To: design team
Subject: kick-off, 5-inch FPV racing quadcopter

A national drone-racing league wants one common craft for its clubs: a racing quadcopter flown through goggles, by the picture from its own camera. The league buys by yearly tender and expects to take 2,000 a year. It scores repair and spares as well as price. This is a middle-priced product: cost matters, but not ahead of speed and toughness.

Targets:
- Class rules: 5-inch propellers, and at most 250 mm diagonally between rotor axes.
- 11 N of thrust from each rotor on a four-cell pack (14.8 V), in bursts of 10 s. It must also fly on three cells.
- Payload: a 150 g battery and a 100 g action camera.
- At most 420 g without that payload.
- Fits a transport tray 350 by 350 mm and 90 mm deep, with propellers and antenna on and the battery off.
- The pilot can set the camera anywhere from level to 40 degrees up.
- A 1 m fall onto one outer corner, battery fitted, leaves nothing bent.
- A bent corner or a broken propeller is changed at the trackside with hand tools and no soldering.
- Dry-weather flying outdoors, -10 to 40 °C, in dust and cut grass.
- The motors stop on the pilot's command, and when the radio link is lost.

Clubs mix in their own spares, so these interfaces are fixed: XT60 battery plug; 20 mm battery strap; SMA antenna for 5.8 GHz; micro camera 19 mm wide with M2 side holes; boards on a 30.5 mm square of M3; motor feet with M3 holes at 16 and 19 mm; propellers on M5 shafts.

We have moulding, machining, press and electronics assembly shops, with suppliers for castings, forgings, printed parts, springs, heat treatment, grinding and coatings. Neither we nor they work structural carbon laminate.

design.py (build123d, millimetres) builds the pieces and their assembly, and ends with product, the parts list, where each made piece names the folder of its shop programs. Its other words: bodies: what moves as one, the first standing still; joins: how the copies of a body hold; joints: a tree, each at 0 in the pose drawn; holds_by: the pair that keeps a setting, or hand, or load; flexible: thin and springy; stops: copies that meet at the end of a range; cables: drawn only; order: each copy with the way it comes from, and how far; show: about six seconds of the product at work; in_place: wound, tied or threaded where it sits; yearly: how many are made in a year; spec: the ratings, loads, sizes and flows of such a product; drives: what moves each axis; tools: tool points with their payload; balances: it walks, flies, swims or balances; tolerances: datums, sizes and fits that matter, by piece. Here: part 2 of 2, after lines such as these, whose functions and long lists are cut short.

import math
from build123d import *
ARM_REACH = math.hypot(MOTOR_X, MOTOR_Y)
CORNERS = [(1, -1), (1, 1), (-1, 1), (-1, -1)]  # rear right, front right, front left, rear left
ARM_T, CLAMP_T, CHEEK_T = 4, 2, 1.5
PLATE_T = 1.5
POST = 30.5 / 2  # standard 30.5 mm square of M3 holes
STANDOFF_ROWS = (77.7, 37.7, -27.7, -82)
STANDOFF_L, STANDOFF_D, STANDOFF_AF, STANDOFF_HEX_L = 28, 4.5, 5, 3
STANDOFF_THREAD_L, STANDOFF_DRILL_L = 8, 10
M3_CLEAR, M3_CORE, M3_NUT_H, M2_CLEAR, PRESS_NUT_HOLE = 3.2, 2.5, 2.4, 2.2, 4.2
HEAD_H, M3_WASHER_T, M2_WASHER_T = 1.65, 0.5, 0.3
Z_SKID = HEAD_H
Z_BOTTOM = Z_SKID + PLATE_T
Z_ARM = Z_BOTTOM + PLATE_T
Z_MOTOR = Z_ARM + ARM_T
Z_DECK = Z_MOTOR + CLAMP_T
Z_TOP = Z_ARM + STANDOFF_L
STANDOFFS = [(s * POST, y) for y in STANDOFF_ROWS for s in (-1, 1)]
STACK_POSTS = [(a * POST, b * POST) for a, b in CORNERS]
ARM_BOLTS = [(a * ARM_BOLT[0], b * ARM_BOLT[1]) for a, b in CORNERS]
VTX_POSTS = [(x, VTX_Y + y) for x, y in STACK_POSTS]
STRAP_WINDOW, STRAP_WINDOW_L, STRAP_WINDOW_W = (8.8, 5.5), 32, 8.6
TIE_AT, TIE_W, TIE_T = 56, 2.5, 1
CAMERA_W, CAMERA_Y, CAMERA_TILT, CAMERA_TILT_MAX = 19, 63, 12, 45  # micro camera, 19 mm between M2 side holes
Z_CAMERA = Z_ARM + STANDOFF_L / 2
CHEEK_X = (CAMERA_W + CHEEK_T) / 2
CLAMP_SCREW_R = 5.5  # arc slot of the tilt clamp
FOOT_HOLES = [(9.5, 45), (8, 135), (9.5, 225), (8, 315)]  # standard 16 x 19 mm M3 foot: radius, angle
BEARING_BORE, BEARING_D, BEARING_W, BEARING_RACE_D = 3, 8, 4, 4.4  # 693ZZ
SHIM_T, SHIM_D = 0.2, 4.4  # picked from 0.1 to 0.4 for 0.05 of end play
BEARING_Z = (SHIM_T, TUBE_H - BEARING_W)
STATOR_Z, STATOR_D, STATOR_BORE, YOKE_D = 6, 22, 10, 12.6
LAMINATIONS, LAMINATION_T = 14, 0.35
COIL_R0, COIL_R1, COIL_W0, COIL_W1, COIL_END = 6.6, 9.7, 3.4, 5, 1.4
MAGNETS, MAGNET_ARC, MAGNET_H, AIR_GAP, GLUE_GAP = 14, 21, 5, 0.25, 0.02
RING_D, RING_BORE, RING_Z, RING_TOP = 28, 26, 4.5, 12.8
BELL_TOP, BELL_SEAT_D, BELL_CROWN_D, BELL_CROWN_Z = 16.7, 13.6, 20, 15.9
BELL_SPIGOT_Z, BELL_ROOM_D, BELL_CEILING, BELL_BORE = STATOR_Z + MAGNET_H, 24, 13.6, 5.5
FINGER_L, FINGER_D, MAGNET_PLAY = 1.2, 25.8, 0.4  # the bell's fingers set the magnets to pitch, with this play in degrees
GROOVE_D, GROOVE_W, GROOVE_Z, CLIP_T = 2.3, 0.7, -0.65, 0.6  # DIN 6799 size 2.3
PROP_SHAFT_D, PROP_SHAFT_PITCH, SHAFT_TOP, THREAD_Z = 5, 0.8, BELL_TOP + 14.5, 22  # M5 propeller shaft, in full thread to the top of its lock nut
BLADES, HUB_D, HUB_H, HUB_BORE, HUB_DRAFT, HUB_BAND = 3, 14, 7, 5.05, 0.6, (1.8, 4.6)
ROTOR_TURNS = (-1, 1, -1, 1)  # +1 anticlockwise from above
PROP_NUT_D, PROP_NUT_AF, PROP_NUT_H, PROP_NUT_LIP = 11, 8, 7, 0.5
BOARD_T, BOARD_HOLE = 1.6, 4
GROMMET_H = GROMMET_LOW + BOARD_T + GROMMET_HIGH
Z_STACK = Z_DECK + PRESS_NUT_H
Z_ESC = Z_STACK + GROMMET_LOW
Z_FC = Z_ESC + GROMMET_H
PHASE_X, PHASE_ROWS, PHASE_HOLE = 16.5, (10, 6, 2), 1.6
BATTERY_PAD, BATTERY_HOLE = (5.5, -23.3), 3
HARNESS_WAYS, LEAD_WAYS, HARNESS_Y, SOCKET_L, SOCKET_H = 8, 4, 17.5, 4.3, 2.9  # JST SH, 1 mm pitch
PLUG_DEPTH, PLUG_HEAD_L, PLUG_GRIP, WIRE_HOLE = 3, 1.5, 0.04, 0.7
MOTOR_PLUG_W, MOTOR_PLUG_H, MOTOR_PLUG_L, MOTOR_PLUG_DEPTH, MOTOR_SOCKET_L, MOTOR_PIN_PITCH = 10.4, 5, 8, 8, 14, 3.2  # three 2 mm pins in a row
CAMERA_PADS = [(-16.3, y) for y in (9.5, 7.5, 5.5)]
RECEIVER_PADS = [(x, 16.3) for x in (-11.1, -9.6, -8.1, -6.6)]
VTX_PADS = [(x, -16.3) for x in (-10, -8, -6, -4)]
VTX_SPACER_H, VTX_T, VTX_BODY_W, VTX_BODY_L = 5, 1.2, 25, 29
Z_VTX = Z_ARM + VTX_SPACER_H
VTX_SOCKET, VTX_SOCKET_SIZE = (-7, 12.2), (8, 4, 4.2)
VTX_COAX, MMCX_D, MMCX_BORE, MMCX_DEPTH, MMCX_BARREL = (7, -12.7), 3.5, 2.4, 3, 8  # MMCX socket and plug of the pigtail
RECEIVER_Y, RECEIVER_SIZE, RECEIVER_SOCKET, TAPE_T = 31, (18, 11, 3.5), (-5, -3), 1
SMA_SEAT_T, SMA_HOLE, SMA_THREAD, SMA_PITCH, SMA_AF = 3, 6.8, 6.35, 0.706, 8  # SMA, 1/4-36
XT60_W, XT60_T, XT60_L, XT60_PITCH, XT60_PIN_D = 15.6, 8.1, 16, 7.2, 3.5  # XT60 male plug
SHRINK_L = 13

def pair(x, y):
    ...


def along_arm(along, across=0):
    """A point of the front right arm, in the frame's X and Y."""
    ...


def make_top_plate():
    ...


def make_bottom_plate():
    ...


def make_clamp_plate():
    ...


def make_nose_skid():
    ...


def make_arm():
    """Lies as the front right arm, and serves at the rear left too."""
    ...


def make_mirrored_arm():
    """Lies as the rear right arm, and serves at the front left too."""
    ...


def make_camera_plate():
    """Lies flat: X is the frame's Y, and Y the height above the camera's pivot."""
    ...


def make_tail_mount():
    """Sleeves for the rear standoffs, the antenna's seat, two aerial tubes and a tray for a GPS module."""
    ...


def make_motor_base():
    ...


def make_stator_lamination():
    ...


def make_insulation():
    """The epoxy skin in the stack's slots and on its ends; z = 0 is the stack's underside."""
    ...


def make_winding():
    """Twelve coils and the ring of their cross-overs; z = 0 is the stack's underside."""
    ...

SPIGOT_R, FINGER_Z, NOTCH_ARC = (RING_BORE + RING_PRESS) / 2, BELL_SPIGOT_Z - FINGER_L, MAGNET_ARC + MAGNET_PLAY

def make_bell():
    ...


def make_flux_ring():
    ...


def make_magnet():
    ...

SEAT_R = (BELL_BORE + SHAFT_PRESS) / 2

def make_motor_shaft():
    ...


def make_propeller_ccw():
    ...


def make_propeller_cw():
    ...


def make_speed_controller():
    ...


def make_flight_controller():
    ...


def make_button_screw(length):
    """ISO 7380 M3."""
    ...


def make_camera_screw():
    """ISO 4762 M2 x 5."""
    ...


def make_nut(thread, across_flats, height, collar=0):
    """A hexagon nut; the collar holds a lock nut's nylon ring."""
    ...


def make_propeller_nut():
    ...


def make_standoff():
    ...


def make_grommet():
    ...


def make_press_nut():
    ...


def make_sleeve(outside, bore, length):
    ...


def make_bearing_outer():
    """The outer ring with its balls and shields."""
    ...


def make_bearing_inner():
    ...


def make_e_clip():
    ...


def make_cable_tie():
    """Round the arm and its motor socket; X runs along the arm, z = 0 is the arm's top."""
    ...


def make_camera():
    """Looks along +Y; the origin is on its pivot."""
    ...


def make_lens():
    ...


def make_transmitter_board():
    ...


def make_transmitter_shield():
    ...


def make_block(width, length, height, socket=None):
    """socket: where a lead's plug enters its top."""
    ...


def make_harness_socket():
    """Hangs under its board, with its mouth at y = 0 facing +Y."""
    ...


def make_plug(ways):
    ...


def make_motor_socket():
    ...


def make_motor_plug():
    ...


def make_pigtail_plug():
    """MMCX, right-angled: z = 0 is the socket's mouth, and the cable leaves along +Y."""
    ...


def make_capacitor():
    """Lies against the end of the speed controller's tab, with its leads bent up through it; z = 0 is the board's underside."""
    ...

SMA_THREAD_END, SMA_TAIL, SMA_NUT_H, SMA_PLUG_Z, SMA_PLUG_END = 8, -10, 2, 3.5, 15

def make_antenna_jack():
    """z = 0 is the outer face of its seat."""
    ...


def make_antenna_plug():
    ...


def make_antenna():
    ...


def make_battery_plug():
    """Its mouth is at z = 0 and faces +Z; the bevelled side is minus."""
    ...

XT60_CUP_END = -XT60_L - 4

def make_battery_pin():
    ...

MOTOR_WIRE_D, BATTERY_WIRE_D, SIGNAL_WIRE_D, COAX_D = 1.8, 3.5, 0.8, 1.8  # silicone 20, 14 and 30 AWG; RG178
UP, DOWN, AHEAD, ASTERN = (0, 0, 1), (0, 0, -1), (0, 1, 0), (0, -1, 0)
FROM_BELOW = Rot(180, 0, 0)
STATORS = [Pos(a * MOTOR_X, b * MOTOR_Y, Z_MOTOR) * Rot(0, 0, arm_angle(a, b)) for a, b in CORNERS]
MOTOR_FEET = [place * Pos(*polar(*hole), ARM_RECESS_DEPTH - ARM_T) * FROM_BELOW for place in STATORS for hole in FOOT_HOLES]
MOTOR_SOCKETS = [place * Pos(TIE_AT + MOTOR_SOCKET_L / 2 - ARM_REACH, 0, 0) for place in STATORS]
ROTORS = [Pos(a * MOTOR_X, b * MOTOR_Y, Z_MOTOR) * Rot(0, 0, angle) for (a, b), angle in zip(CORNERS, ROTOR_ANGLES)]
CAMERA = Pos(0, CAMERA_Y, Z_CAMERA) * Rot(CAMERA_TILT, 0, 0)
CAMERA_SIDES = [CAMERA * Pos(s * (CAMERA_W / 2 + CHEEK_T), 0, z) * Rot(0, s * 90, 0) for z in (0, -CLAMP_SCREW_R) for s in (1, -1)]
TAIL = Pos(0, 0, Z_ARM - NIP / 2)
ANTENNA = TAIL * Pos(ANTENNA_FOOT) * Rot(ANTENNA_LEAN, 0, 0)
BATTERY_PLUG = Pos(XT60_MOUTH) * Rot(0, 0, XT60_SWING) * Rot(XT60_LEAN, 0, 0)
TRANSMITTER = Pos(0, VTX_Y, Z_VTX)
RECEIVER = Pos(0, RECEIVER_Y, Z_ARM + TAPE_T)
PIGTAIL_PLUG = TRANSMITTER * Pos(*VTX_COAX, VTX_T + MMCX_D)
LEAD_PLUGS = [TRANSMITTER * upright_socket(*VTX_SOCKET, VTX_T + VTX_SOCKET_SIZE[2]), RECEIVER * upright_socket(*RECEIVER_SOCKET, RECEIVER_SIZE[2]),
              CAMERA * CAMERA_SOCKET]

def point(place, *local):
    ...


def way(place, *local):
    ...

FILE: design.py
# ================================================================ wiring
def cable(diameter, colour, *stations):
    """Stations are (point, direction) on the frame, or (body, point, direction)."""
    return {"d": diameter, "finish": f"{colour} plastic", "through": [list(s) if len(s) == 3 else ["frame", *s] for s in stations]}


def motor_wire(a, b, lane):
    """From the winding to the motor plug, then from its socket round the stack post and in between the boards to its pad."""
    across, swing = (lane - 1) * MOTOR_WIRE_D, 5.7 + lane * MOTOR_WIRE_D
    pin_across, pin_z, mouth = (lane - 1) * MOTOR_PIN_PITCH, Z_MOTOR + MOTOR_PLUG_H / 2, TIE_AT + MOTOR_SOCKET_L / 2
    lying, raised, row = Z_MOTOR + MOTOR_WIRE_D / 2 + 0.05, Z_ESC + BOARD_T + 2.3, PHASE_ROWS[lane]
    inward = (*along_arm(-1), 0)
    stations = [((*along_arm(ARM_REACH - 8, across), Z_MOTOR + STATOR_Z - COIL_END), (*along_arm(-0.6), -0.8)),
                ((*along_arm(ARM_REACH - 14.5, across), lying), inward),
                ((*along_arm(mouth + MOTOR_PLUG_L, pin_across), pin_z), inward),
                ((*along_arm(mouth - MOTOR_SOCKET_L, pin_across), pin_z), inward),
                ((*along_arm(36, across), lying + 0.4), (*along_arm(-1), 0.15)),
                ((20.3, POST + swing - 2, Z_DECK + 3.5), (-1, 0.5, 1.2)),
                ((POST - 1, POST + swing, raised - 1.8), (-1, -0.1, 0.35)),
                ((POST - 0.75 * swing, POST + 0.72 * swing, raised - 0.6), (-0.65, -0.75, 0.2)),
                ((POST - swing, POST + 0.3, raised), ASTERN),
                ((POST - 0.65 * swing, POST - 0.76 * (POST - row), raised - 0.4), (swing, row - POST, -1.2)),
                ((PHASE_X + 0.6, row, Z_ESC + BOARD_T + MOTOR_WIRE_D / 2), (1, 0.3 - 0.15 * lane, -0.2))]
    through = [((a * x, b * y, z), (a * u, b * v, w)) for (x, y, z), (u, v, w) in stations]
    return [cable(MOTOR_WIRE_D, "black", *part) for part in (through[:3], through[3:])]


def battery_wire(side, colour):
    """From the speed controller's tab over the transmitter and up through the tail notch to the plug."""
    pin, along, top = side * XT60_PITCH / 2, way(BATTERY_PLUG, 0, 0, 1), Z_ESC + BOARD_T + BATTERY_WIRE_D / 2
    return cable(BATTERY_WIRE_D, colour,
                 ((side * BATTERY_PAD[0], BATTERY_PAD[1] + 1, top), ASTERN),
                 ((side * 3.5, -52, top + 2), (0, -1, 0.1)),
                 ((side * 1.8, -78, Z_TOP + 1.7), (0, -0.7, 0.7)),
                 (point(BATTERY_PLUG, pin, 0, -XT60_L - SHRINK_L - 1), along),
                 (point(BATTERY_PLUG, pin, 0, XT60_CUP_END), along))


def harness_wire(k):
    x, y, drop = k - (HARNESS_WAYS - 1) / 2, HARNESS_Y + PLUG_HEAD_L, SOCKET_H / 2
    return cable(SIGNAL_WIRE_D, "black", ((x, y, Z_ESC - drop), AHEAD),
                 ((x, y + GROMMET_H / 2 + 0.5, (Z_ESC + Z_FC) / 2 - drop), UP), ((x, y, Z_FC - drop), ASTERN))


def lead_end(plug, k):
    """Where the k-th wire leaves a lead's plug."""
    return point(plug, k - (LEAD_WAYS - 1) / 2, PLUG_HEAD_L, 0)


def camera_wire(k, colour):
    (x, y), top = CAMERA_PADS[k], Z_FC + BOARD_T
    return cable(SIGNAL_WIRE_D, colour, ("camera", lead_end(LEAD_PLUGS[2], LEAD_WAYS - 1 - k), way(CAMERA, 0, -1, 0)),
                 ((k - 6, 42, top - 3), (-0.1, -1, 0.1)), ((k - 8, 22, top + 4.6), (-0.2, -1, 0.1)),
                 ((x + 4, y + 2, top + 4.2), (-0.8, -0.6, 0)), ((x, y, top), DOWN))


def receiver_wire(k, colour):
    (x, y), top, start = RECEIVER_PADS[k], Z_FC + BOARD_T, lead_end(LEAD_PLUGS[1], k)
    return cable(SIGNAL_WIRE_D, colour, (start, UP),
                 ((start[0] - 2, RECEIVER_Y - 4.5, Z_FC - 1), (0, -0.2, 1)), ((x, y + 3.5, top + 3.5), ASTERN), ((x, y, top), DOWN))


def transmitter_wire(k, colour):
    (x, y), top, end = VTX_PADS[k], Z_FC + BOARD_T, lead_end(LEAD_PLUGS[0], k)
    return cable(SIGNAL_WIRE_D, colour, ((x, y, top), UP), ((x, y - 3.5, top + 3.5), ASTERN),
                 ((end[0] - 1, -33, top), (0, -0.9, -0.4)), (end, DOWN))


def pigtail():
    """45 mm of coax, in a loop of slack over the transmitter's shield."""
    x, y, z = point(PIGTAIL_PLUG, 0, MMCX_BARREL, MMCX_D / 2)
    return cable(COAX_D, "black", ((x, y, z), AHEAD), ((0, y + x, z), (-1, 0, 0)), ((-x, y, z), ASTERN),
                 (point(ANTENNA, 0, 0, SMA_TAIL), way(ANTENNA, 0, 0, 1)))


if __name__ == "__main__":
    arm, mirrored_arm, camera_plate = make_arm(), make_mirrored_arm(), make_camera_plate()
    standoff, grommet, tie = make_standoff(), make_grommet(), make_cable_tie()
    base, lamination, insulation, winding = make_motor_base(), make_stator_lamination(), make_insulation(), make_winding()
    bell, flux_ring, magnet, shaft = make_bell(), make_flux_ring(), make_magnet(), make_motor_shaft()
    outer_ring, inner_ring = make_bearing_outer(), make_bearing_inner()
    shim, e_clip = make_sleeve(SHIM_D, BEARING_BORE + 0.05, SHIM_T), make_e_clip()
    propeller_cw, propeller_ccw, propeller_nut = make_propeller_cw(), make_propeller_ccw(), make_propeller_nut()
    screw_6, screw_8, screw_10, screw_12, screw_28 = (make_button_screw(length) for length in (6, 8, 10, 12, 28))
    camera_screw, camera_washer = make_camera_screw(), make_sleeve(5, M2_CLEAR, M2_WASHER_T)
    motor_washer = make_sleeve(7, M3_CLEAR, M3_WASHER_T)
    press_nut, lock_nut, nut = make_press_nut(), make_nut(3, 5.5, M3_NUT_H, 1.6), make_nut(3, 5.5, M3_NUT_H)
    spacer, socket = make_nut(M3_CLEAR, 5.5, VTX_SPACER_H), make_harness_socket()
    plug, lead_plug = make_plug(HARNESS_WAYS), make_plug(LEAD_WAYS)
    motor_socket, motor_plug = make_motor_socket(), make_motor_plug()
    pin, shrink = make_battery_pin(), make_sleeve(XT60_PIN_D + 1.2, XT60_PIN_D, SHRINK_L)
    assembly = Compound(children=[
        Pos(0, 0, Z_BOTTOM) * make_bottom_plate(),  # Bottom plate-1
        Pos(0, 0, Z_SKID) * make_nose_skid(),  # Nose skid-1
        *[Pos(0, 0, Z_ARM) * Rot(0, 0, turn) * arm for turn in (0, 180)],  # Arm
        *[Pos(0, 0, Z_ARM) * Rot(0, 0, turn) * mirrored_arm for turn in (0, 180)],  # Mirrored arm
        Pos(0, 0, Z_MOTOR) * make_clamp_plate(),  # Clamp plate-1
        *[Pos(x, y, Z_DECK) * press_nut for x, y in STACK_POSTS + ARM_BOLTS],  # Press nut
        *[Pos(x, y, Z_BOTTOM) * FROM_BELOW * screw_10 for x, y in ARM_BOLTS],  # Arm bolt
        *[Pos(x, y, Z_BOTTOM) * FROM_BELOW * screw_28 for x, y in STACK_POSTS],  # Stack bolt
        *[Pos(x, y, Z_ARM) * standoff for x, y in STANDOFFS],  # Standoff
        *[Pos(x, y, Z_SKID if y == STANDOFF_ROWS[0] else Z_BOTTOM) * FROM_BELOW * screw_8 for x, y in STANDOFFS],  # Plate screw
        Pos(0, 0, Z_TOP) * make_top_plate(),  # Top plate-1
        *[Pos(x, y, Z_TOP + PLATE_T) * screw_8 for x, y in STANDOFFS],  # Plate screw
        *[place * base for place in STATORS],  # Motor base
        *[place * motor_washer for place in MOTOR_FEET],  # Motor washer
        *[place * Pos(0, 0, M3_WASHER_T) * screw_6 for place in MOTOR_FEET],  # Motor screw
        *[place * Pos(0, 0, STATOR_Z + k * LAMINATION_T) * lamination for place in STATORS for k in range(LAMINATIONS)],  # Stator lamination
        *[place * Pos(0, 0, STATOR_Z) * insulation for place in STATORS],  # Stator insulation
        *[place * Pos(0, 0, STATOR_Z) * winding for place in STATORS],  # Stator winding
        *[place * Pos(0, 0, z) * outer_ring for place in STATORS for z in BEARING_Z],  # Bearing outer ring
        *[place * Pos(0, 0, z) * inner_ring for place in ROTORS for z in BEARING_Z],  # Bearing inner ring
        *[place * shaft for place in ROTORS],  # Motor shaft
        *[place * bell for place in ROTORS],  # Motor bell
        *[place * flux_ring for place in ROTORS],  # Rotor flux ring
        *[place * Rot(0, 0, k * 360 / MAGNETS + MAGNET_PLAY / 2) * Pos(0, 0, STATOR_Z) * magnet for place in ROTORS for k in range(MAGNETS)],  # Rotor magnet
        *[place * shim for place in ROTORS],  # Shim
        *[place * Pos(0, 0, -CLIP_T) * e_clip for place in ROTORS],  # E-clip
        *[place * Pos(0, 0, BELL_TOP) * propeller_cw for place in ROTORS[0::2]],  # Propeller CW
        *[place * Pos(0, 0, BELL_TOP) * propeller_ccw for place in ROTORS[1::2]],  # Propeller CCW
        *[place * Pos(0, 0, BELL_TOP + HUB_H) * propeller_nut for place in ROTORS],  # Propeller nut
        *[place * Pos(TIE_AT - ARM_REACH, 0, 0) * Rot(0, 0, 180 * (a != b)) * tie for place, (a, b) in zip(STATORS, CORNERS)],  # Cable tie
        *[place * motor_socket for place in MOTOR_SOCKETS],  # Motor socket
        *[place * motor_plug for place in MOTOR_SOCKETS],  # Motor plug
        *[Pos(x, y, Z_STACK + k * GROMMET_H) * grommet for k in (0, 1) for x, y in STACK_POSTS],  # Grommet
        Pos(0, 0, Z_ESC) * make_speed_controller(),  # Speed controller-1
        Pos(0, 0, Z_ESC) * make_capacitor(),  # Capacitor-1
        Pos(0, 0, Z_FC) * make_flight_controller(),  # Flight controller-1
        *[Pos(0, HARNESS_Y, z) * socket for z in (Z_ESC, Z_FC)],  # Harness socket
        *[Pos(0, HARNESS_Y, z - SOCKET_H / 2) * plug for z in (Z_ESC, Z_FC)],  # Harness plug
        *[Pos(x, y, Z_STACK + 2 * GROMMET_H) * lock_nut for x, y in STACK_POSTS],  # Stack nut
        *[Pos(x, y, Z_BOTTOM) * FROM_BELOW * screw_12 for x, y in VTX_POSTS],  # Transmitter screw
        *[Pos(x, y, Z_ARM) * spacer for x, y in VTX_POSTS],  # Transmitter spacer
        TRANSMITTER * make_transmitter_board(),  # Video transmitter-1
        TRANSMITTER * Pos(0, 0, VTX_T) * make_transmitter_shield(),  # Transmitter shield-1
        TRANSMITTER * Pos(*VTX_SOCKET, VTX_T) * make_block(*VTX_SOCKET_SIZE, socket=(0, 0)),  # Transmitter socket-1
        TRANSMITTER * Pos(*VTX_COAX, VTX_T) * make_sleeve(MMCX_D, MMCX_BORE, MMCX_D),  # Transmitter coax socket-1
        *[Pos(x, y, Z_VTX + VTX_T) * nut for x, y in VTX_POSTS],  # Transmitter nut
        Pos(0, RECEIVER_Y, Z_ARM) * make_block(*RECEIVER_SIZE[:2], TAPE_T),  # Receiver tape-1
        RECEIVER * make_block(*RECEIVER_SIZE, socket=RECEIVER_SOCKET),  # Receiver-1
        *[Plane.YZ.location * Pos(0, Z_CAMERA, s * CHEEK_X - CHEEK_T / 2) * camera_plate for s in (1, -1)],  # Camera plate
        CAMERA * make_camera(),  # Camera-1
        CAMERA * make_lens(),  # Camera lens-1
        *[place * camera_washer for place in CAMERA_SIDES],  # Camera washer
        *[place * Pos(0, 0, M2_WASHER_T) * camera_screw for place in CAMERA_SIDES],  # Camera screw
        *[place * lead_plug for place in LEAD_PLUGS],  # Lead plug
        TAIL * make_tail_mount(),  # Tail mount-1
        ANTENNA * make_antenna_jack(),  # Antenna jack-1
        ANTENNA * make_nut(SMA_THREAD, SMA_AF, SMA_NUT_H),  # Antenna jack nut-1
        PIGTAIL_PLUG * make_pigtail_plug(),  # Pigtail plug-1
        ANTENNA * make_antenna_plug(),  # Antenna plug-1
        ANTENNA * make_antenna(),  # Antenna-1
        BATTERY_PLUG * make_battery_plug(),  # Battery plug-1
        *[BATTERY_PLUG * Pos(x, y) * pin for x, y in pair(XT60_PITCH / 2, 0)],  # Battery plug pin
        *[BATTERY_PLUG * Pos(x, y, -XT60_L - SHRINK_L) * shrink for x, y in pair(XT60_PITCH / 2, 0)],  # Shrink sleeve
    ])


# ================================================================ product
def copies(piece, count, batch=0):
    """The names of the batch-th run of so many copies."""
    return [f"{piece}-{batch * count + k + 1}" for k in range(count)]


def thread(male, diameter, pitch, start, end):
    return {"male": male, "d": diameter, "pitch": pitch, "from": start, "to": end}


def put(names, side=None, travel=40):
    step = {"put": [names] if isinstance(names, str) else names}
    return {**step, "from": side, "travel": travel} if side else step


ROTOR_NAMES = ["rear right rotor", "front right rotor", "front left rotor", "rear left rotor"]
PROPELLERS = ["Propeller CW-1", "Propeller CCW-1", "Propeller CW-2", "Propeller CCW-2"]
ARMS = ["Mirrored arm-1", "Arm-1", "Mirrored arm-2", "Arm-2"]
FRAME_SHEET = {"material": "aluminium 7075-T6", "finish": "#26262a anodised aluminium"}
RED_PC = {"material": "PC", "finish": "#fa4040 plastic"}
BEARING = "ball bearing 693ZZ 3x8x4"
CAMERA_UNIT = "micro FPV camera 19 mm, 1200 TVL, 2.1 mm lens, 5 V 0.6 W"
VTX_UNIT = "video transmitter module 5.8 GHz 600 mW, 7 to 24 V"
ANTENNA_UNIT = "antenna 5.8 GHz RHCP with SMA plug"
XT60_UNIT = "XT60 battery connector, male, 60 A"


def rotor_body(i):
    n = i + 1
    return [f"Motor shaft-{n}", f"Motor bell-{n}", f"Rotor flux ring-{n}", *copies("Rotor magnet", MAGNETS, i), *copies("Bearing inner ring", 2, i),
            f"Shim-{n}", f"E-clip-{n}", PROPELLERS[i], f"Propeller nut-{n}"]


def motor_joins(i):
    n, stack = i + 1, copies("Stator lamination", LAMINATIONS, i)
    return [*[[ring, f"Motor base-{n}", "press"] for ring in copies("Bearing outer ring", 2, i)],
            *[[lower, upper, "glue"] for lower, upper in zip(stack, stack[1:])],
            *[[sheet, f"Motor base-{n}", "glue"] for sheet in stack],
            [f"Stator insulation-{n}", stack[-1], "glue"],
            [f"Stator winding-{n}", f"Stator insulation-{n}", "tie"],
            [f"Motor shaft-{n}", f"Motor bell-{n}", "press"],
            [f"Rotor flux ring-{n}", f"Motor bell-{n}", "press"],
            *[[pole, f"Rotor flux ring-{n}", "glue"] for pole in copies("Rotor magnet", MAGNETS, i)],
            [f"E-clip-{n}", f"Motor shaft-{n}", "snap"],
            [f"Cable tie-{n}", ARMS[i], "tie"],
            [f"Cable tie-{n}", f"Motor socket-{n}", "tie"],
            [f"Motor plug-{n}", f"Motor socket-{n}", "press"]]


def motor_steps(i):
    n, outer, inner = i + 1, copies("Bearing outer ring", 2, i), copies("Bearing inner ring", 2, i)
    first, *sheets = copies("Stator lamination", LAMINATIONS, i)
    return [{"group": f"rotor {n}", "steps": [
                put(f"Motor bell-{n}"), put(f"Motor shaft-{n}", DOWN), put(f"Rotor flux ring-{n}", DOWN),
                put(copies("Rotor magnet", MAGNETS, i), DOWN)]},  # once cured, the rotor is balanced to 0.03 g mm with a dab of putty inside the ring's mouth
            {"group": f"stator {n}", "steps": [  # the sheets are bonded on a keyed mandrel, which also masks the bore from the epoxy
                put(first), *[put(sheet, UP, 15) for sheet in sheets],
                {**put(f"Stator insulation-{n}"), "in_place": "poured"}, {**put(f"Stator winding-{n}"), "in_place": "wound"}]},
            {"group": f"motor {n}", "steps": [
                put(f"Motor base-{n}"), put([outer[0], inner[0]], DOWN, 15), put([outer[1], inner[1]], UP, 15), put(f"@stator {n}", UP, 15),
                put(f"@rotor {n}", UP), put(f"Shim-{n}", DOWN, 10), put(f"E-clip-{n}", way(ROTORS[i], -1, 0, 0), 20)]},
            put(f"@motor {n}", UP), *[put(copies(piece, len(FOOT_HOLES), i), DOWN, 20) for piece in ("Motor washer", "Motor screw")]]


def board_steps(board, k, *parts):
    """A board takes its socket, its other parts and its grommets on the bench, then goes onto the stack bolts."""
    return [{"group": board, "steps": [put(f"{board}-1"), put(f"Harness socket-{k + 1}", DOWN, 10), *[put(part, DOWN, 15) for part in parts],
                                       put(copies("Grommet", 4, k), DOWN, 15)]},
            put(f"@{board}", UP), put(f"Harness plug-{k + 1}", AHEAD, 6)]


product = {
    "name": "5-inch FPV racing quadcopter",
    "yearly": 2000,
    "balances": True,
    "pieces": {
        "Bottom plate": {"folder": "bottom_plate", **FRAME_SHEET},
        "Top plate": {"folder": "top_plate", **FRAME_SHEET},
        "Clamp plate": {"folder": "clamp_plate", **FRAME_SHEET, "material": "aluminium 6061-T6"},  # soft enough for the press nuts to clinch
        "Nose skid": {"folder": "nose_skid", **FRAME_SHEET},
        "Arm": {"folder": "arm", **FRAME_SHEET},
        "Mirrored arm": {"folder": "mirrored_arm", **FRAME_SHEET},
        "Camera plate": {"folder": "camera_plate", **FRAME_SHEET},
        "Tail mount": {"folder": "tail_mount", "material": "PA12", "finish": "#2e2e33 plastic"},
        "Motor base": {"folder": "motor_base", "material": "aluminium 6061-T6", "finish": "#a82840 anodised aluminium"},
        "Stator lamination": {"folder": "stator_lamination", "material": "electrical steel M270-35A", "finish": "steel"},
        "Motor bell": {"folder": "motor_bell", "material": "aluminium 7075-T6", "finish": "#1c1c20 anodised aluminium"},
        "Rotor flux ring": {"folder": "rotor_flux_ring", "material": "mild steel S235", "finish": "#38383c paint"},
        "Motor shaft": {"folder": "motor_shaft", "material": "alloy steel 42CrMo4", "finish": "blackened steel",
                        "threads": [thread(True, PROP_SHAFT_D, PROP_SHAFT_PITCH, (0, 0, SHAFT_TOP), (0, 0, THREAD_Z))]},
        "Propeller CW": {"folder": "propeller_cw", **RED_PC},
        "Propeller CCW": {"folder": "propeller_ccw", **RED_PC},
        "Speed controller": {"folder": "speed_controller", "material": "FR4", "finish": "black plastic"},
        "Flight controller": {"folder": "flight_controller", "material": "FR4", "finish": "black plastic"},
        "Standoff": {"bought": "aluminium standoff M3x28, female at both ends", "material": "aluminium 6061-T6", "finish": "#7d6860 anodised aluminium",
                     "threads": [thread(False, 3, 0.5, (0, 0, end), (0, 0, abs(end - STANDOFF_THREAD_L))) for end in (0, STANDOFF_L)]},
        "Grommet": {"bought": "silicone damping grommet M3 for a 4 mm board hole", "material": "silicone", "finish": "#e6d020 plastic"},
        # Powder and wire are bought; the maker coats the bonded stack and winds it.
        "Stator insulation": {"bought": "epoxy resin powder for slot insulation, class H", "material": "resin", "finish": "#2f7d5a plastic"},
        "Stator winding": {"bought": "enamelled copper wire 0.5 mm, class H, for a three-phase motor winding of 12 coils, 2300 rpm/V, 30 A",
                           "material": "copper", "finish": "copper", "grams": 4.5},
        "Rotor magnet": {"bought": "neodymium arc magnet N52H 4.4x5x1.7", "material": "neodymium", "finish": "nickel", "grams": 0.29},
        "Bearing outer ring": {"bought": BEARING, "material": "bearing steel 100Cr6", "finish": "steel", "grams": 0.6},
        "Bearing inner ring": {"bought": BEARING, "material": "bearing steel 100Cr6", "finish": "steel", "grams": 0.23},
        "Shim": {"bought": "shim washer 3x4.4x0.2", "material": "brass C260", "finish": "brass"},
        "E-clip": {"bought": "DIN6799 2.3"},

        "Propeller nut": {"bought": "flanged nylon-insert lock nut M5, aluminium", "material": "aluminium 7075-T6", "finish": "#222226 anodised aluminium",
                          "threads": [thread(False, PROP_SHAFT_D, PROP_SHAFT_PITCH, (0, 0, 0), (0, 0, PROP_NUT_H - PROP_NUT_LIP))]},
        "Motor screw": {"bought": "ISO7380 M3x6 with thread lock", "finish": "blackened steel"},
        "Motor washer": {"bought": "ISO7089 M3", "finish": "blackened steel"},
        "Plate screw": {"bought": "ISO7380 M3x8 with thread lock", "finish": "blackened steel"},
        "Arm bolt": {"bought": "ISO7380 M3x10 with thread lock", "finish": "blackened steel"},
        "Stack bolt": {"bought": "ISO7380 M3x28 with thread lock", "finish": "blackened steel"},
        "Press nut": {"bought": "CLINCH M3", "finish": "blackened steel"},
        "Stack nut": {"bought": "ISO10511 M3"},
        "Transmitter screw": {"bought": "nylon button head screw M3x12", "material": "PA6", "finish": "white plastic",
                              "threads": [thread(True, 3, 0.5, (0, 0, 0), (0, 0, -12))]},
        "Transmitter spacer": {"bought": "nylon hexagon spacer 3.2x5.5x5", "material": "PA6", "finish": "white plastic"},
        "Transmitter nut": {"bought": "ISO4032 M3"},
        "Camera screw": {"bought": "ISO4762 M2x5 with nylon locking patch", "finish": "blackened steel"},
        "Camera washer": {"bought": "ISO7089 M2"},
        "Cable tie": {"bought": "nylon cable tie 2.5 mm", "material": "PA6", "finish": "#dcdcdc plastic", "flexible": True},
        "Capacitor": {"bought": "polymer electrolytic capacitor 470 uF 35 V, 10x12", "finish": "black plastic", "grams": 1.4},
        "Harness socket": {"bought": "JST SH 8-way socket SM08B-SRSS-TB", "material": "PA6", "finish": "#e8e2cc plastic"},
        "Harness plug": {"bought": "JST SH 8-way keyed plug SHR-08V-S", "material": "PA6", "finish": "white plastic"},
        "Lead plug": {"bought": "JST SH 4-way keyed plug SHR-04V-S", "material": "PA6", "finish": "white plastic"},
        "Motor socket": {"bought": "three-way keyed motor connector, 2 mm sockets, 30 A", "material": "PA6", "finish": "#f0b040 plastic", "grams": 1.5},
        "Motor plug": {"bought": "three-way keyed motor connector, 2 mm pins, 30 A", "material": "PA6", "finish": "#f0b040 plastic", "grams": 1.5},
        "Video transmitter": {"bought": VTX_UNIT, "material": "FR4", "finish": "#a02830 plastic", "grams": 4},
        "Transmitter shield": {"bought": VTX_UNIT, "finish": "nickel", "grams": 7.5},
        "Transmitter socket": {"bought": VTX_UNIT, "material": "PA6", "finish": "#e8e2cc plastic", "grams": 0.5},
        "Transmitter coax socket": {"bought": VTX_UNIT, "material": "brass C360", "finish": "brass"},
        "Receiver": {"bought": "radio receiver module 2.4 GHz with ceramic antenna, 5 V", "finish": "black plastic", "grams": 1.5},
        "Receiver tape": {"bought": "double-sided foam tape 1 mm", "material": "foam", "finish": "dark grey plastic"},
        "Camera": {"bought": CAMERA_UNIT, "material": "ABS", "finish": "black plastic", "grams": 4,
                   "threads": [thread(False, 2, 0.4, (s * CAMERA_W / 2, 0, z), (s * (CAMERA_W / 2 - 4.2), 0, z)) for s in (1, -1) for z in (0, -CLAMP_SCREW_R)]},
        "Camera lens": {"bought": CAMERA_UNIT, "material": "glass", "finish": "#45405a plastic", "grams": 0.5},
        "Antenna jack": {"bought": "SMA bulkhead jack on a coaxial pigtail", "material": "brass C360", "finish": "brass", "grams": 2.5,
                         "threads": [thread(True, SMA_THREAD, SMA_PITCH, (0, 0, SMA_THREAD_END), (0, 0, -SMA_SEAT_T))]},
        "Antenna jack nut": {"bought": "SMA panel nut 1/4-36", "material": "brass C360", "finish": "brass",
                             "threads": [thread(False, SMA_THREAD, SMA_PITCH, (0, 0, 0), (0, 0, SMA_NUT_H))]},
        "Pigtail plug": {"bought": "MMCX right-angle plug for RG178", "material": "brass C360", "finish": "brass"},
        "Antenna plug": {"bought": ANTENNA_UNIT, "material": "brass C360", "finish": "brass", "grams": 3,
                         "threads": [thread(False, SMA_THREAD, SMA_PITCH, (0, 0, SMA_PLUG_Z), (0, 0, SMA_THREAD_END))]},
        "Antenna": {"bought": ANTENNA_UNIT, "material": "PC", "finish": "#24242c plastic", "grams": 4.5},
        "Battery plug": {"bought": XT60_UNIT, "material": "PA6", "finish": "#f0b040 plastic", "grams": 1.5},
        "Battery plug pin": {"bought": XT60_UNIT, "material": "brass C360", "finish": "brass", "grams": 1},
        "Shrink sleeve": {"bought": "heat-shrink sleeve 6 mm", "material": "rubber", "finish": "black rubber"},
    },
    "bodies": {
        "frame": ["Bottom plate-1"],
        **{name: rotor_body(i) for i, name in enumerate(ROTOR_NAMES)},
        "camera": ["Camera-1", "Camera lens-1", "Lead plug-3", *copies("Camera washer", 4), *copies("Camera screw", 4)],
    },
    "joins": [
        *[[name, "Clamp plate-1", "press"] for name in copies("Press nut", 8)],
        *[join for i in range(4) for join in motor_joins(i)],
        *[["Capacitor-1", "Speed controller-1", how] for how in ("solder", "glue")],
        ["Harness socket-1", "Speed controller-1", "solder"],
        ["Harness socket-2", "Flight controller-1", "solder"],
        *[[f"Harness plug-{n}", f"Harness socket-{n}", "press"] for n in (1, 2)],  # keyed plugs held by their friction ribs
        *[[f"Lead plug-{n}", unit, "press"] for n, unit in enumerate(("Transmitter socket-1", "Receiver-1", "Camera-1"), 1)],
        ["Pigtail plug-1", "Transmitter coax socket-1", "press"],
        *[["Tail mount-1", name, "press"] for name in copies("Standoff", 2, 3)],
        ["Receiver tape-1", "Bottom plate-1", "glue"],
        ["Receiver-1", "Receiver tape-1", "glue"],
        *[[f"Shrink sleeve-{n}", f"Battery plug pin-{n}", "crimp"] for n in (1, 2)],  # shrunk on by heat
    ],
    "joints": [
        *[{"name": name, "type": "hinge", "on": "frame", "moves": name, "at": point(place, 0, 0, STATOR_Z), "axis": (0, 0, turn)}
          for name, place, turn in zip(ROTOR_NAMES, ROTORS, ROTOR_TURNS)],
        {"name": "camera tilt", "type": "hinge", "on": "frame", "moves": "camera", "at": (0, CAMERA_Y, Z_CAMERA), "axis": (1, 0, 0),
         "range": [-CAMERA_TILT, CAMERA_TILT_MAX - CAMERA_TILT], "holds_by": ["Camera screw-3", "Camera plate-1"]},
    ],
    "stops": [{"joint": "camera tilt", "at": end - CAMERA_TILT, "between": ["Camera screw-3", "Camera plate-1"]} for end in (0, CAMERA_TILT_MAX)],
    # 4.15 mN m/A: 20 A lasting, 30 A peak. On four cells the propeller gives 11 N at 23,500 rpm for 0.115 N m, and runs up to 25,500 rpm in fast flight.
    "drives": [{"joint": name, "by": [f"Stator winding-{i + 1}", f"Rotor flux ring-{i + 1}"], "rated": 0.08, "peak": 0.12, "speed": 25500 * 6}
               for i, name in enumerate(ROTOR_NAMES)],
    "tools": [{"on": "Top plate-1", "at": (0, STRAP_WINDOW[1], Z_TOP + PLATE_T), "payload_kg": 0.25}],  # flight battery and action camera
    # Battery rail, 11.1 to 16.8 V: XT60 plug, two 14 AWG leads, speed controller (2.3 mm2 of copper at its narrowest), 470 uF 35 V capacitor.
    #   60 A lasting (four motors at 20 A, switched at three quarters of the pack's volts); 120 A in bursts of 10 s, a quarter of a pack's charge.
    #   After a burst the flight controller cuts the draw back to 60 A.
    #   Each motor: its own 30 A bridge on the speed controller, three 20 AWG wires with a 30 A plug; the idle phase tells the rotor's position.
    #   Flight controller, 1 A: eight-way harness, which also carries four throttle signals and the battery current.
    #   Video transmitter, 0.4 A: four wires and a plug from the flight controller; its antenna by the coaxial pigtail.
    # 9 V rail, 0.1 A, regulator on the speed controller: the four gate drivers, so that no surge of the pack reaches a gate.
    # 5 V rail, 1 A, converter on the flight controller: camera (three wires) and receiver (four wires), each with a plug.
    # 3.3 V rails, 0.6 A on the flight controller and 0.1 A on the speed controller: processors, gyro, overlay chip, current amplifier.
    # Protection: a keyed plug, a surge diode that clamps under the bridges' 30 V, and the pack's current and volts measured.
    #   Such craft have no fuse, since a blown one is a fall.
    # Heat: the speed controller loses 14 W lasting and 32 W in a burst (each shunt 1.1 W of its 3 W). The air of flight and its fourteen wires
    #   take 0.4 W/K: a rise of 35 K, and 20 K more in a burst. Its processors are 125 C parts, and cut the throttle back when hot.
    # Stop: the radio's arming switch or its failsafe cuts the throttle signals; pulling the XT60 cuts everything.
    "cables": [
        *[part for a, b in CORNERS for lane in range(3) for part in motor_wire(a, b, lane)],
        battery_wire(1, "red"), battery_wire(-1, "black"),
        *[harness_wire(k) for k in range(HARNESS_WAYS)],
        *[camera_wire(k, colour) for k, colour in enumerate(("yellow", "red", "black"))],
        *[receiver_wire(k, "black") for k in range(4)],
        *[transmitter_wire(k, colour) for k, colour in enumerate(("black", "red", "yellow", "black"))],
        pigtail(),
    ],
    "order": [
        put("Bottom plate-1"),
        *[put(name, UP) for name in ARMS],
        {"group": "clamp", "steps": [put("Clamp plate-1"), put(copies("Press nut", 8), UP, 10)]},
        put("@clamp", UP), put(copies("Arm bolt", 4), DOWN), put(copies("Stack bolt", 4), DOWN),
        put("Nose skid-1", DOWN), put(copies("Standoff", 8), UP), put(copies("Plate screw", 8), DOWN),
        *[step for i in range(4) for step in motor_steps(i)],
        *board_steps("Speed controller", 0, "Capacitor-1"),  # the motor sockets' wires are soldered now, while its top lies open
        put(copies("Motor socket", 4), UP), *[put(f"Motor plug-{i + 1}", way(place, 1, 0, 0), 12) for i, place in enumerate(STATORS)],
        *board_steps("Flight controller", 1),  # its three leads are soldered on the bench, and end in plugs
        put(copies("Stack nut", 4), UP),
        put(copies("Transmitter screw", 4), DOWN), put(copies("Transmitter spacer", 4), UP),
        put(["Video transmitter-1", "Transmitter shield-1", "Transmitter socket-1", "Transmitter coax socket-1"], UP), put(copies("Transmitter nut", 4), UP),
        put("Receiver tape-1", UP), put("Receiver-1", UP), put(copies("Lead plug", 2), UP, 10),
        {"group": "camera", "steps": [
            put(["Camera-1", "Camera lens-1"]), put("Camera plate-1", (1, 0, 0)), put("Camera plate-2", (-1, 0, 0)),
            *[put(copies(piece, 4)[k::2], (side, 0, 0)) for k, side in enumerate((1, -1)) for piece in ("Camera washer", "Camera screw")]]},
        put("@camera", UP), put("Lead plug-3", way(CAMERA, 0, -1, 0), 6),
        {"group": "tail", "steps": [put("Tail mount-1"), put("Antenna jack-1", way(ANTENNA, 0, 0, -1)), put("Antenna jack nut-1", way(ANTENNA, 0, 0, 1))]},
        put("@tail", UP), put("Pigtail plug-1", UP, 10), put(["Antenna plug-1", "Antenna-1"], way(ANTENNA, 0, 0, 1)),
        {"group": "battery lead", "steps": [put(["Battery plug-1", *copies("Battery plug pin", 2)]), put(copies("Shrink sleeve", 2), way(BATTERY_PLUG, 0, 0, -1))]},
        put("@battery lead", way(ANTENNA, 0, 1, 0)),  # soldered to the speed controller's tab, which lies open behind the flight controller
        put("Top plate-1", UP), put(copies("Plate screw", 8, 1), UP),
        {**put(copies("Cable tie", 4)), "in_place": "tied"},
        put(PROPELLERS, UP), put(copies("Propeller nut", 4), UP),
    ],
    "tolerances": {
        "Motor base": {"features": [{"at": (0, 0, z + BEARING_W / 2), "size": "JS6"} for z in BEARING_Z]},  # gives the bearings an N6 seat
        # The flux ring stays tight on the bell in frost, and the shaft doesn't turn in the bell under the lock nut's drag.
        "Rotor flux ring": {"features": [{"at": (RING_BORE / 2, 0, BELL_SPIGOT_Z + 1), "size": "JS7", "ra": 0.8}]},
        "Motor bell": {"features": [{"at": (SPIGOT_R, 0, BELL_SPIGOT_Z + 1), "size": "js7", "ra": 0.8}, {"at": (BELL_BORE / 2, 0, BELL_CEILING + 1), "size": "H7"}]},
        "Motor shaft": {"features": [{"at": (SEAT_R, 0, BELL_CEILING + 1), "size": "js6"}]},
    },
    "show": [
        {"move": {"camera tilt": CAMERA_TILT_MAX - CAMERA_TILT}, "seconds": 1},
        {"move": {name: 360 for name in ROTOR_NAMES}, "seconds": 1.5},
        {"move": {name: 2520 for name in ROTOR_NAMES}, "seconds": 3, "steady": True},
        {"move": {"camera tilt": 0, **{name: 2880 for name in ROTOR_NAMES}}, "seconds": 1},
    ],
    "spec": {
        "grams": 332,
        "volts": 14.8,
        "use": "outdoor",
        "loads": [{"on": name, "newtons": 11, "way": UP} for name in copies("Propeller nut", 4)],  # full thrust on four cells
    },
}
